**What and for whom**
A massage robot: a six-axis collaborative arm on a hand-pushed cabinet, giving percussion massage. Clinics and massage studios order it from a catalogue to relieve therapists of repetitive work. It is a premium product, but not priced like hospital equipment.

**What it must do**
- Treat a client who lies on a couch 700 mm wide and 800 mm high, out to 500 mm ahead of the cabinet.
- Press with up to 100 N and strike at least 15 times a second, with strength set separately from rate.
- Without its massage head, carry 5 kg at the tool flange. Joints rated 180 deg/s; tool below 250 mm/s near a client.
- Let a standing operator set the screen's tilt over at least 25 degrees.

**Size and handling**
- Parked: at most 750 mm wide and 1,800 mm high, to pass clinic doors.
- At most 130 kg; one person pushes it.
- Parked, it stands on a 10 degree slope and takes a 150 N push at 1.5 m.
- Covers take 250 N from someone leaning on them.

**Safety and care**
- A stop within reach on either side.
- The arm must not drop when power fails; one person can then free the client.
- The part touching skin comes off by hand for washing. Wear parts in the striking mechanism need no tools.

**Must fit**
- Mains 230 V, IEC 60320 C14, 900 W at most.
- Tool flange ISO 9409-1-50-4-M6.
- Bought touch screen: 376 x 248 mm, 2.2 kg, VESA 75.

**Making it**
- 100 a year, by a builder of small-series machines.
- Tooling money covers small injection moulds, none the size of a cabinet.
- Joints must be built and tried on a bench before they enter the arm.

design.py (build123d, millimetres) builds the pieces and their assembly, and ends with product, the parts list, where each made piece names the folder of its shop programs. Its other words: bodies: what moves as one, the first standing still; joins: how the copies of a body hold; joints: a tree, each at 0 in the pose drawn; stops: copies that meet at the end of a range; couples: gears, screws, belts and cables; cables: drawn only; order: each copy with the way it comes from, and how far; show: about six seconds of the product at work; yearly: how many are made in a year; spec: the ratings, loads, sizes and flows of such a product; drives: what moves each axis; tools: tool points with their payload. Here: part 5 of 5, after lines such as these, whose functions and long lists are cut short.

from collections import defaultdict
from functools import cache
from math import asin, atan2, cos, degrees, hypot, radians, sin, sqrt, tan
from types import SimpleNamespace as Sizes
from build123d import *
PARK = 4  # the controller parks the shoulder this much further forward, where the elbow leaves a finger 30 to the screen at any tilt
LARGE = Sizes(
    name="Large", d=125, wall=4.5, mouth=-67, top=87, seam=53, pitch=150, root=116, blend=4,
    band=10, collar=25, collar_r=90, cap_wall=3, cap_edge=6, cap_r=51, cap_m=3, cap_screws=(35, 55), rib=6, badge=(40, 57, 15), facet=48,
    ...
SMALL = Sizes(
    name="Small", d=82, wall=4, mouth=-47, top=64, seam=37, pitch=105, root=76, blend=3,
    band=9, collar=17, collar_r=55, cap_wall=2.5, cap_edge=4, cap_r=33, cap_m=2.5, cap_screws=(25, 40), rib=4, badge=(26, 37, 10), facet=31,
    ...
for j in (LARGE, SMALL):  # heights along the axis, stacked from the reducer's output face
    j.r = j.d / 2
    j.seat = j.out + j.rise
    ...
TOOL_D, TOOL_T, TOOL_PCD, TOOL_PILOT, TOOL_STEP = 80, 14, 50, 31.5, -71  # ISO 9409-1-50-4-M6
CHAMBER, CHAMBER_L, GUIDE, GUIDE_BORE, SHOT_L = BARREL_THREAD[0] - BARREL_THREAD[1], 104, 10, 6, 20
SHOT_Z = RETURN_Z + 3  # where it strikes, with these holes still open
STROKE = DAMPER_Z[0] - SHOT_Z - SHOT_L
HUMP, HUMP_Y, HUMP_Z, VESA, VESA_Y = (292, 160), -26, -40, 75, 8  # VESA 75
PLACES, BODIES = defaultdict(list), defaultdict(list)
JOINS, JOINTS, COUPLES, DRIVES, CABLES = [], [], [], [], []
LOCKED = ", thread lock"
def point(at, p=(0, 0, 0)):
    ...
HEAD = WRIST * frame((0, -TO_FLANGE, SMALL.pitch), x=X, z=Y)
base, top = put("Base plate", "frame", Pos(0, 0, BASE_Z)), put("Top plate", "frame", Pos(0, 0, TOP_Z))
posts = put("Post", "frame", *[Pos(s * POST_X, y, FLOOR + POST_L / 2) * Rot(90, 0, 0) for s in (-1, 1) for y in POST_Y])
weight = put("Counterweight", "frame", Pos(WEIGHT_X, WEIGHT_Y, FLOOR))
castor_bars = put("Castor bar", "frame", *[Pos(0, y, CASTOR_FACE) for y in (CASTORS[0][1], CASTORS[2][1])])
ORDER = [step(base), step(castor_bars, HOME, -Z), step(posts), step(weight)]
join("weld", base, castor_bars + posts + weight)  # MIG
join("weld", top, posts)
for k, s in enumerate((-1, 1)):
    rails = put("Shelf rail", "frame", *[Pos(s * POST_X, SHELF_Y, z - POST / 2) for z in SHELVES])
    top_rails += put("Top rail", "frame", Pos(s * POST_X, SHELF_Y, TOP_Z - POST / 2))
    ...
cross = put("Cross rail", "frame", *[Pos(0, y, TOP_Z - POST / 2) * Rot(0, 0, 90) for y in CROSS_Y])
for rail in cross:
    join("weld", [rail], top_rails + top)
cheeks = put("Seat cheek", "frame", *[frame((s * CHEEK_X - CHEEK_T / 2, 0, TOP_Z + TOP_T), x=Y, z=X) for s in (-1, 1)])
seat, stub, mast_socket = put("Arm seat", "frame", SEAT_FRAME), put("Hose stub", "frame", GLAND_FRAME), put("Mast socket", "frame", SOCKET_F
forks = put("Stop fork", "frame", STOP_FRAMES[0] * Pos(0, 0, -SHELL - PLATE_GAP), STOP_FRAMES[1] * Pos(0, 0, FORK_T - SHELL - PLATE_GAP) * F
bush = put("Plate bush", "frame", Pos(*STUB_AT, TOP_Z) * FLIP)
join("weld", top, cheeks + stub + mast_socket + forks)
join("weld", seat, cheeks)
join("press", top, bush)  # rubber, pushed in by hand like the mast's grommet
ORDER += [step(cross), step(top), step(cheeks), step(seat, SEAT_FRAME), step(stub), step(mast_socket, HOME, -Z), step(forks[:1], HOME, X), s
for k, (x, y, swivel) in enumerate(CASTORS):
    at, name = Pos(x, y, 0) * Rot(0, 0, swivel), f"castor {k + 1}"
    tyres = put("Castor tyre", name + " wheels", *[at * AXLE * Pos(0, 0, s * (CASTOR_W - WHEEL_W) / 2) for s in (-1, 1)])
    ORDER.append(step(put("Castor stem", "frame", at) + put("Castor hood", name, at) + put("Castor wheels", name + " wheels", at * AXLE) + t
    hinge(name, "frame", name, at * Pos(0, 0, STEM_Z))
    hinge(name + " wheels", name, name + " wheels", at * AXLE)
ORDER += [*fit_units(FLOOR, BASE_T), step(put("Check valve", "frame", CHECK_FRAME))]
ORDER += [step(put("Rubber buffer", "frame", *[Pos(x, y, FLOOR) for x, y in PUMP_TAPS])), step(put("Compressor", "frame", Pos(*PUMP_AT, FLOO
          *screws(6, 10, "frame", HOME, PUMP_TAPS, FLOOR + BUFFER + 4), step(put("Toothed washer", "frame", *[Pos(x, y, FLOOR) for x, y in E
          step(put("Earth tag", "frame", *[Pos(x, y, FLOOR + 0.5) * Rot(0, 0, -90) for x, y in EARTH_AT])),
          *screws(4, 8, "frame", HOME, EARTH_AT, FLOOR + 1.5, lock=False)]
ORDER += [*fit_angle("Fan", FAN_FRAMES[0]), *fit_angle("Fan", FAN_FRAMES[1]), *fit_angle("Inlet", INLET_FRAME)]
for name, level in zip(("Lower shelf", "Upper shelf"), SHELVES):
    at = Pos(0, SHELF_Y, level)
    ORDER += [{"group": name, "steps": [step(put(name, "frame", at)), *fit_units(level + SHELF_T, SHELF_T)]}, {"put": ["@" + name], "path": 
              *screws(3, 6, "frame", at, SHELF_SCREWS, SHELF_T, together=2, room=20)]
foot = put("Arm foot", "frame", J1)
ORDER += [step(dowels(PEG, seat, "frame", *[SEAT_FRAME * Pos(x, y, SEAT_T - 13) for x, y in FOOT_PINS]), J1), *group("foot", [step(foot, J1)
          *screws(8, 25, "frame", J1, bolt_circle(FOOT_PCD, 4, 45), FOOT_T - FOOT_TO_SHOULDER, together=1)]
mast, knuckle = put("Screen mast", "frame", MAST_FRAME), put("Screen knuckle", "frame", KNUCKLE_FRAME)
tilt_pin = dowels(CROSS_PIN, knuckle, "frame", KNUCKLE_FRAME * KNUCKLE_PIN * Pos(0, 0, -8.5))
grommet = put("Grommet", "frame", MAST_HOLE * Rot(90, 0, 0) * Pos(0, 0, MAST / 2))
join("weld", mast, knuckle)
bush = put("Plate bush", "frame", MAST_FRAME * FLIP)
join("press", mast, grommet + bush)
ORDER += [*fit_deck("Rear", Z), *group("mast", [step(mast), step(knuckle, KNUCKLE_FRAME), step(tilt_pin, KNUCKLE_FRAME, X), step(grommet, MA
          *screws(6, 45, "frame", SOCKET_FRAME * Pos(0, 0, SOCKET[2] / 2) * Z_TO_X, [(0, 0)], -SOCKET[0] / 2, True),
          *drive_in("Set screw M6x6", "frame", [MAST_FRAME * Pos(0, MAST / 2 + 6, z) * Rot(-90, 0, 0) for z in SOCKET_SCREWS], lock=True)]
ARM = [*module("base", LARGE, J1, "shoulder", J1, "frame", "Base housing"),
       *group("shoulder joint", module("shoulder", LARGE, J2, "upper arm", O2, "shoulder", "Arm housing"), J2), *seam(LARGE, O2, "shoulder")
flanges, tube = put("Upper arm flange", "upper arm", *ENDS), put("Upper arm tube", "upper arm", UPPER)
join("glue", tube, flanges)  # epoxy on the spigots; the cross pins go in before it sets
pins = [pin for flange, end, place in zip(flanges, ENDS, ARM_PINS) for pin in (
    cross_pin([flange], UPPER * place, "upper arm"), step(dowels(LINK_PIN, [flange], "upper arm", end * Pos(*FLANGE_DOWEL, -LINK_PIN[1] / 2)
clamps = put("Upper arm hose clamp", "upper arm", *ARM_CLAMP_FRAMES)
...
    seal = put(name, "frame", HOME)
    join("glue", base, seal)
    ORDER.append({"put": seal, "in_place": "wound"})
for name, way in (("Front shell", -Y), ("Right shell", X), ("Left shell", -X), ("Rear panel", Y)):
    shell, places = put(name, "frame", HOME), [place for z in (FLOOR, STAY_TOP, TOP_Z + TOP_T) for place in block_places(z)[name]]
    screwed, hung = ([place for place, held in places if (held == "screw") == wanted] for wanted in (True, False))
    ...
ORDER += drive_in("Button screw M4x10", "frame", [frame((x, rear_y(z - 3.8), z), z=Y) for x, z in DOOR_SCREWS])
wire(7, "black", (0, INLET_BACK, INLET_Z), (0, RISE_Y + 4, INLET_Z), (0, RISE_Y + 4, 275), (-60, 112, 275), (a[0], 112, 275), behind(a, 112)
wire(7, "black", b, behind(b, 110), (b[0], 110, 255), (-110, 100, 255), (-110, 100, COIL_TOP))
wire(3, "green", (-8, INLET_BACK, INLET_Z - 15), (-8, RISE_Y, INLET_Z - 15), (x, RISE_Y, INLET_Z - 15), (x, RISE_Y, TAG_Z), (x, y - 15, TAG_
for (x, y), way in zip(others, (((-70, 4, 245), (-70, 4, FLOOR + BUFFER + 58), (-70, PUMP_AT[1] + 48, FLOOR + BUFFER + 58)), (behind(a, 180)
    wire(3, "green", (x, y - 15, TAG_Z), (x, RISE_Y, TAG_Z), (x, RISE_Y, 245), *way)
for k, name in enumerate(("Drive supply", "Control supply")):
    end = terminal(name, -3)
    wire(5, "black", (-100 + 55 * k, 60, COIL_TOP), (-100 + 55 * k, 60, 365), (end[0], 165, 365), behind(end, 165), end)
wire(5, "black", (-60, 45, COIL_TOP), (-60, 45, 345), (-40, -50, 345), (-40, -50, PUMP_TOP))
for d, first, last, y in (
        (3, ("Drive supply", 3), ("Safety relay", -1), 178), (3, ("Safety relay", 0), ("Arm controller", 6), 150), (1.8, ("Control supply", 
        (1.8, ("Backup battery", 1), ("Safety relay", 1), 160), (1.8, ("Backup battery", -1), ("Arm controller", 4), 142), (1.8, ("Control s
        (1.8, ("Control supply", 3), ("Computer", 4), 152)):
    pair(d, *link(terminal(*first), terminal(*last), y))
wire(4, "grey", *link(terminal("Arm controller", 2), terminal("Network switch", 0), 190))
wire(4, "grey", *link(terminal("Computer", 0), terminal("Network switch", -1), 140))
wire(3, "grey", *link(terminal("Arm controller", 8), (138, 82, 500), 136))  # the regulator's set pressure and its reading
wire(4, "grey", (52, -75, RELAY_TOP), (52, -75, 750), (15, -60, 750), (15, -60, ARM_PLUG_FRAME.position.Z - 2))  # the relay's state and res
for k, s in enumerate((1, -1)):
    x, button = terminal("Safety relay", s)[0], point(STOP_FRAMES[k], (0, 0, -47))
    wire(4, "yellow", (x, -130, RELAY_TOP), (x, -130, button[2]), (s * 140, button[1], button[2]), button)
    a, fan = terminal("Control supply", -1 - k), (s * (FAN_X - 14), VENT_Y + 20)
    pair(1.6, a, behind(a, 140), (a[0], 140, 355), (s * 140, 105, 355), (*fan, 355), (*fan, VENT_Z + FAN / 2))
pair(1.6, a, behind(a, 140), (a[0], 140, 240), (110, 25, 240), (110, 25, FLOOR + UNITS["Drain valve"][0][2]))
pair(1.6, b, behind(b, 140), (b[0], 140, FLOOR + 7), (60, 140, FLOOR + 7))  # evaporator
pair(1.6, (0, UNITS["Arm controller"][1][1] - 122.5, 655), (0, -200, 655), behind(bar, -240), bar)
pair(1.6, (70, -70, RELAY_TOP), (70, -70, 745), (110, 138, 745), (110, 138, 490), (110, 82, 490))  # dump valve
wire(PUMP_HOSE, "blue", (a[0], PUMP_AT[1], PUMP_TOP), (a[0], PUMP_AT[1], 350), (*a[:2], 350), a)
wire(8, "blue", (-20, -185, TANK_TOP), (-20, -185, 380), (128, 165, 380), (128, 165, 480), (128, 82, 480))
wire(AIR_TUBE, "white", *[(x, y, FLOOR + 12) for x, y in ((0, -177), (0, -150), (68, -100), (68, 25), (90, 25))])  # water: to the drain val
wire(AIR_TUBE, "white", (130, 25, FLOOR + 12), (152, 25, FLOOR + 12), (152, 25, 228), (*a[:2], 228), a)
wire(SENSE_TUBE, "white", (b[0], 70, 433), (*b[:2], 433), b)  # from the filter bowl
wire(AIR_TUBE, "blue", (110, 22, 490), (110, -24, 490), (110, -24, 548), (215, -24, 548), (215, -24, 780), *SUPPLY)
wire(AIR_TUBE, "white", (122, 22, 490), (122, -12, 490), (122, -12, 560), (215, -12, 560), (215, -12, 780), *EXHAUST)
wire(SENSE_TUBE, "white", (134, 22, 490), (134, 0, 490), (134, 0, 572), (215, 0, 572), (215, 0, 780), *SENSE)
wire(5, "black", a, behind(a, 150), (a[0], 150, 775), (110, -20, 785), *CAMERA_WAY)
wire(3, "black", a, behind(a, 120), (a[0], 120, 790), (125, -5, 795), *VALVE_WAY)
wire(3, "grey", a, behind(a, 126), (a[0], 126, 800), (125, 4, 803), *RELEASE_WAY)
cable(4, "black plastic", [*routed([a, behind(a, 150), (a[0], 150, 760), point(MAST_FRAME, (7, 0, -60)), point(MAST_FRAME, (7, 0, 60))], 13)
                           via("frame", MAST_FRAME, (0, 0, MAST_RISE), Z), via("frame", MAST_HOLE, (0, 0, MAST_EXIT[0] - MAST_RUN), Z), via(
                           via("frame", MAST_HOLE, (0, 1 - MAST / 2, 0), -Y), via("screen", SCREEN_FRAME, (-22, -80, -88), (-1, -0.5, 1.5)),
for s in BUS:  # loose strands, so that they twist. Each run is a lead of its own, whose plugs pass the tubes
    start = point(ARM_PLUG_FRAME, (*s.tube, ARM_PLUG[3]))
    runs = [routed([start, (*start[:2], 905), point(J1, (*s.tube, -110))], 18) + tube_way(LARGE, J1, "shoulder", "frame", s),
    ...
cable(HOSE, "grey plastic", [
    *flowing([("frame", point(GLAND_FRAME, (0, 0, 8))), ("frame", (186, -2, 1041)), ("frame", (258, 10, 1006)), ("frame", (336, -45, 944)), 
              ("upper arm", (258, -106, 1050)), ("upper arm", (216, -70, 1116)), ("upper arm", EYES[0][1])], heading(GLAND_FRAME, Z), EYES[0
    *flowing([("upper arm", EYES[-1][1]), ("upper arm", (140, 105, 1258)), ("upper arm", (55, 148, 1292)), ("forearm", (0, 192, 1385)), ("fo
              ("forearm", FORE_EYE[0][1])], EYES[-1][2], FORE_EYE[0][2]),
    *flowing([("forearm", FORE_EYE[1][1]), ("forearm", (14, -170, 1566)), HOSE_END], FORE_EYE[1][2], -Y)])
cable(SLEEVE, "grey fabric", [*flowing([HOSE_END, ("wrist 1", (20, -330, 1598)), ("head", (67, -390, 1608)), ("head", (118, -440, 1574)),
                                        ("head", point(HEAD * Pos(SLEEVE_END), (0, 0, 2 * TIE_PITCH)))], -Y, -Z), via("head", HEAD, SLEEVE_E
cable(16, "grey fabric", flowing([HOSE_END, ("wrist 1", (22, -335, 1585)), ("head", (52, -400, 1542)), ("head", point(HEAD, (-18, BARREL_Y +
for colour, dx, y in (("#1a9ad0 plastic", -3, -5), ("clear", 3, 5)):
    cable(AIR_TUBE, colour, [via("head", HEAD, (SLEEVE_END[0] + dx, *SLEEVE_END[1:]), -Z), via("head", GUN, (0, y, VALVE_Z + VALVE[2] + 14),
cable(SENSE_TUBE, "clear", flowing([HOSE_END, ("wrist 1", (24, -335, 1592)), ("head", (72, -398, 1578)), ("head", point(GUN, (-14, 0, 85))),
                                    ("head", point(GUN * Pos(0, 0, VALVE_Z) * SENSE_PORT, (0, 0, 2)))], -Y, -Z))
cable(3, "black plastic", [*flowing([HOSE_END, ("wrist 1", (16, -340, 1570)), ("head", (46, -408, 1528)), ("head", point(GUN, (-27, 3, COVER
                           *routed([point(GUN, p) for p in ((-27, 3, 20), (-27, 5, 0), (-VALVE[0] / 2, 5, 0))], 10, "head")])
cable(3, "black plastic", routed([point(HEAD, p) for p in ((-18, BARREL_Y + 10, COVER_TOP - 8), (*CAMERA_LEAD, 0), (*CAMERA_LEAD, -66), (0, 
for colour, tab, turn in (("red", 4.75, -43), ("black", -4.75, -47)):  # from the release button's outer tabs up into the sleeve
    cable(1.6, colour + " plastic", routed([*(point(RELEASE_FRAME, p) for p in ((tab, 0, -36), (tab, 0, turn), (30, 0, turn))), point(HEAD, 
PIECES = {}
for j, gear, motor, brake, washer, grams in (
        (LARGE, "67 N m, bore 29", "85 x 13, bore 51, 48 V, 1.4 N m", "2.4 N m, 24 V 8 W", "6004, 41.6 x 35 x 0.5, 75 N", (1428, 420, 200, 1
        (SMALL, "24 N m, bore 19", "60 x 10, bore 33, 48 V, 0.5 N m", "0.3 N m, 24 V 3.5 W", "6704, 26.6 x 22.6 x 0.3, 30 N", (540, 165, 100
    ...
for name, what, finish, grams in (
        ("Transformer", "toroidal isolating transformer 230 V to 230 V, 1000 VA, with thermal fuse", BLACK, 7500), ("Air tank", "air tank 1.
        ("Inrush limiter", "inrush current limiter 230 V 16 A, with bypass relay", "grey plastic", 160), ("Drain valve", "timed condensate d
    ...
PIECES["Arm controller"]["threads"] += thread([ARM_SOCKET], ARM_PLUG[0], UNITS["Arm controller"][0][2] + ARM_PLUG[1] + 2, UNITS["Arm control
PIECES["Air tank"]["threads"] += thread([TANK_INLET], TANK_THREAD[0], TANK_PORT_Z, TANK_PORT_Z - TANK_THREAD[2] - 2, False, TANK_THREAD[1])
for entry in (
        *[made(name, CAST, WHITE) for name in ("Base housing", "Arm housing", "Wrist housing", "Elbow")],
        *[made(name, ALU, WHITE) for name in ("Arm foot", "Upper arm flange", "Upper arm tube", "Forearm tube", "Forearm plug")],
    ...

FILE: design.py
for kind, standard in {"Cap screw": "ISO4762", "Button screw": "ISO7380", "Countersunk screw": "ISO10642", "Set screw": "ISO4026", "Tapping screw": "TAPPING", "Dowel": "ISO2338"}.items():
    PIECES |= {name: {"bought": name.replace(kind, standard).removesuffix(LOCKED)} for name in PLACES if name.startswith(kind)}
for name in (*(f"Cap screw M{j.cap_m}x{length}" for j in (LARGE, SMALL) for length in j.cap_screws), "Countersunk screw M3x6" + LOCKED):  # those that show
    PIECES[name]["finish"] = "stainless steel"

AXES = ("base", "shoulder", "elbow", "wrist 1", "wrist 2", "wrist 3")
OVER_COUCH, ON_BACK, LEFT, RIGHT, STOWED = [dict(zip(AXES, pose)) for pose in (
    (0, 61, 8, -69, 0, 0), (0, 74, 10, -84, 0, 0), (-30, 72, 11, -79, -14, 27), (33, 94, -15, -74, 16, -29), (0, PARK, 0, -PARK, 0, 0))]
PULSES = [{"move": {"shot": end}, "seconds": 0.1} for end in (STROKE, 0)]
SHOW = [{"move": OVER_COUCH, "seconds": 1.2}, {"move": ON_BACK, "seconds": 0.4}, *PULSES, {"move": LEFT, "seconds": 0.8}, *PULSES, {"move": ON_BACK, "seconds": 0.7},
        {"move": RIGHT, "seconds": 0.7}, *PULSES, {"move": OVER_COUCH, "seconds": 0.7}, {"move": STOWED, "seconds": 1.2}]

product = {
    "name": "Massage robot: six-axis collaborative arm on a wheeled cabinet",
    "yearly": 100,
    "pieces": PIECES,
    "bodies": dict(BODIES),
    "joins": JOINS,
    "joints": JOINTS,
    "stops": STOPS,
    "couples": COUPLES,
    "drives": DRIVES,
    "tools": [{"on": "Tool flange-1", "at": point(HEAD), "payload_kg": 5}],
    "cables": CABLES,
    "order": ORDER,
    "show": SHOW,
    "spec": {"grams": 123000,
             "volts": 230, "watts": 900, "mates": [["Tool flange-1", f"PCD {TOOL_PCD}"], ["Screen bracket-1", f"VESA {VESA}"]],
             "flows": [{"of": "air", "bar": 5, "in": point(GUN, (0, 0, VALVE_Z - 2)), "out": point(GUN, (0, 0, SHOT_Z + SHOT_L + 3)), "bore": 2.5}],  # in and out by the same way
             "loads": [{"on": "Transmitter-1", "newtons": 100, "way": [0, 0, 1]}, {"in": "Barrel-1", "bar": 5}]},
}
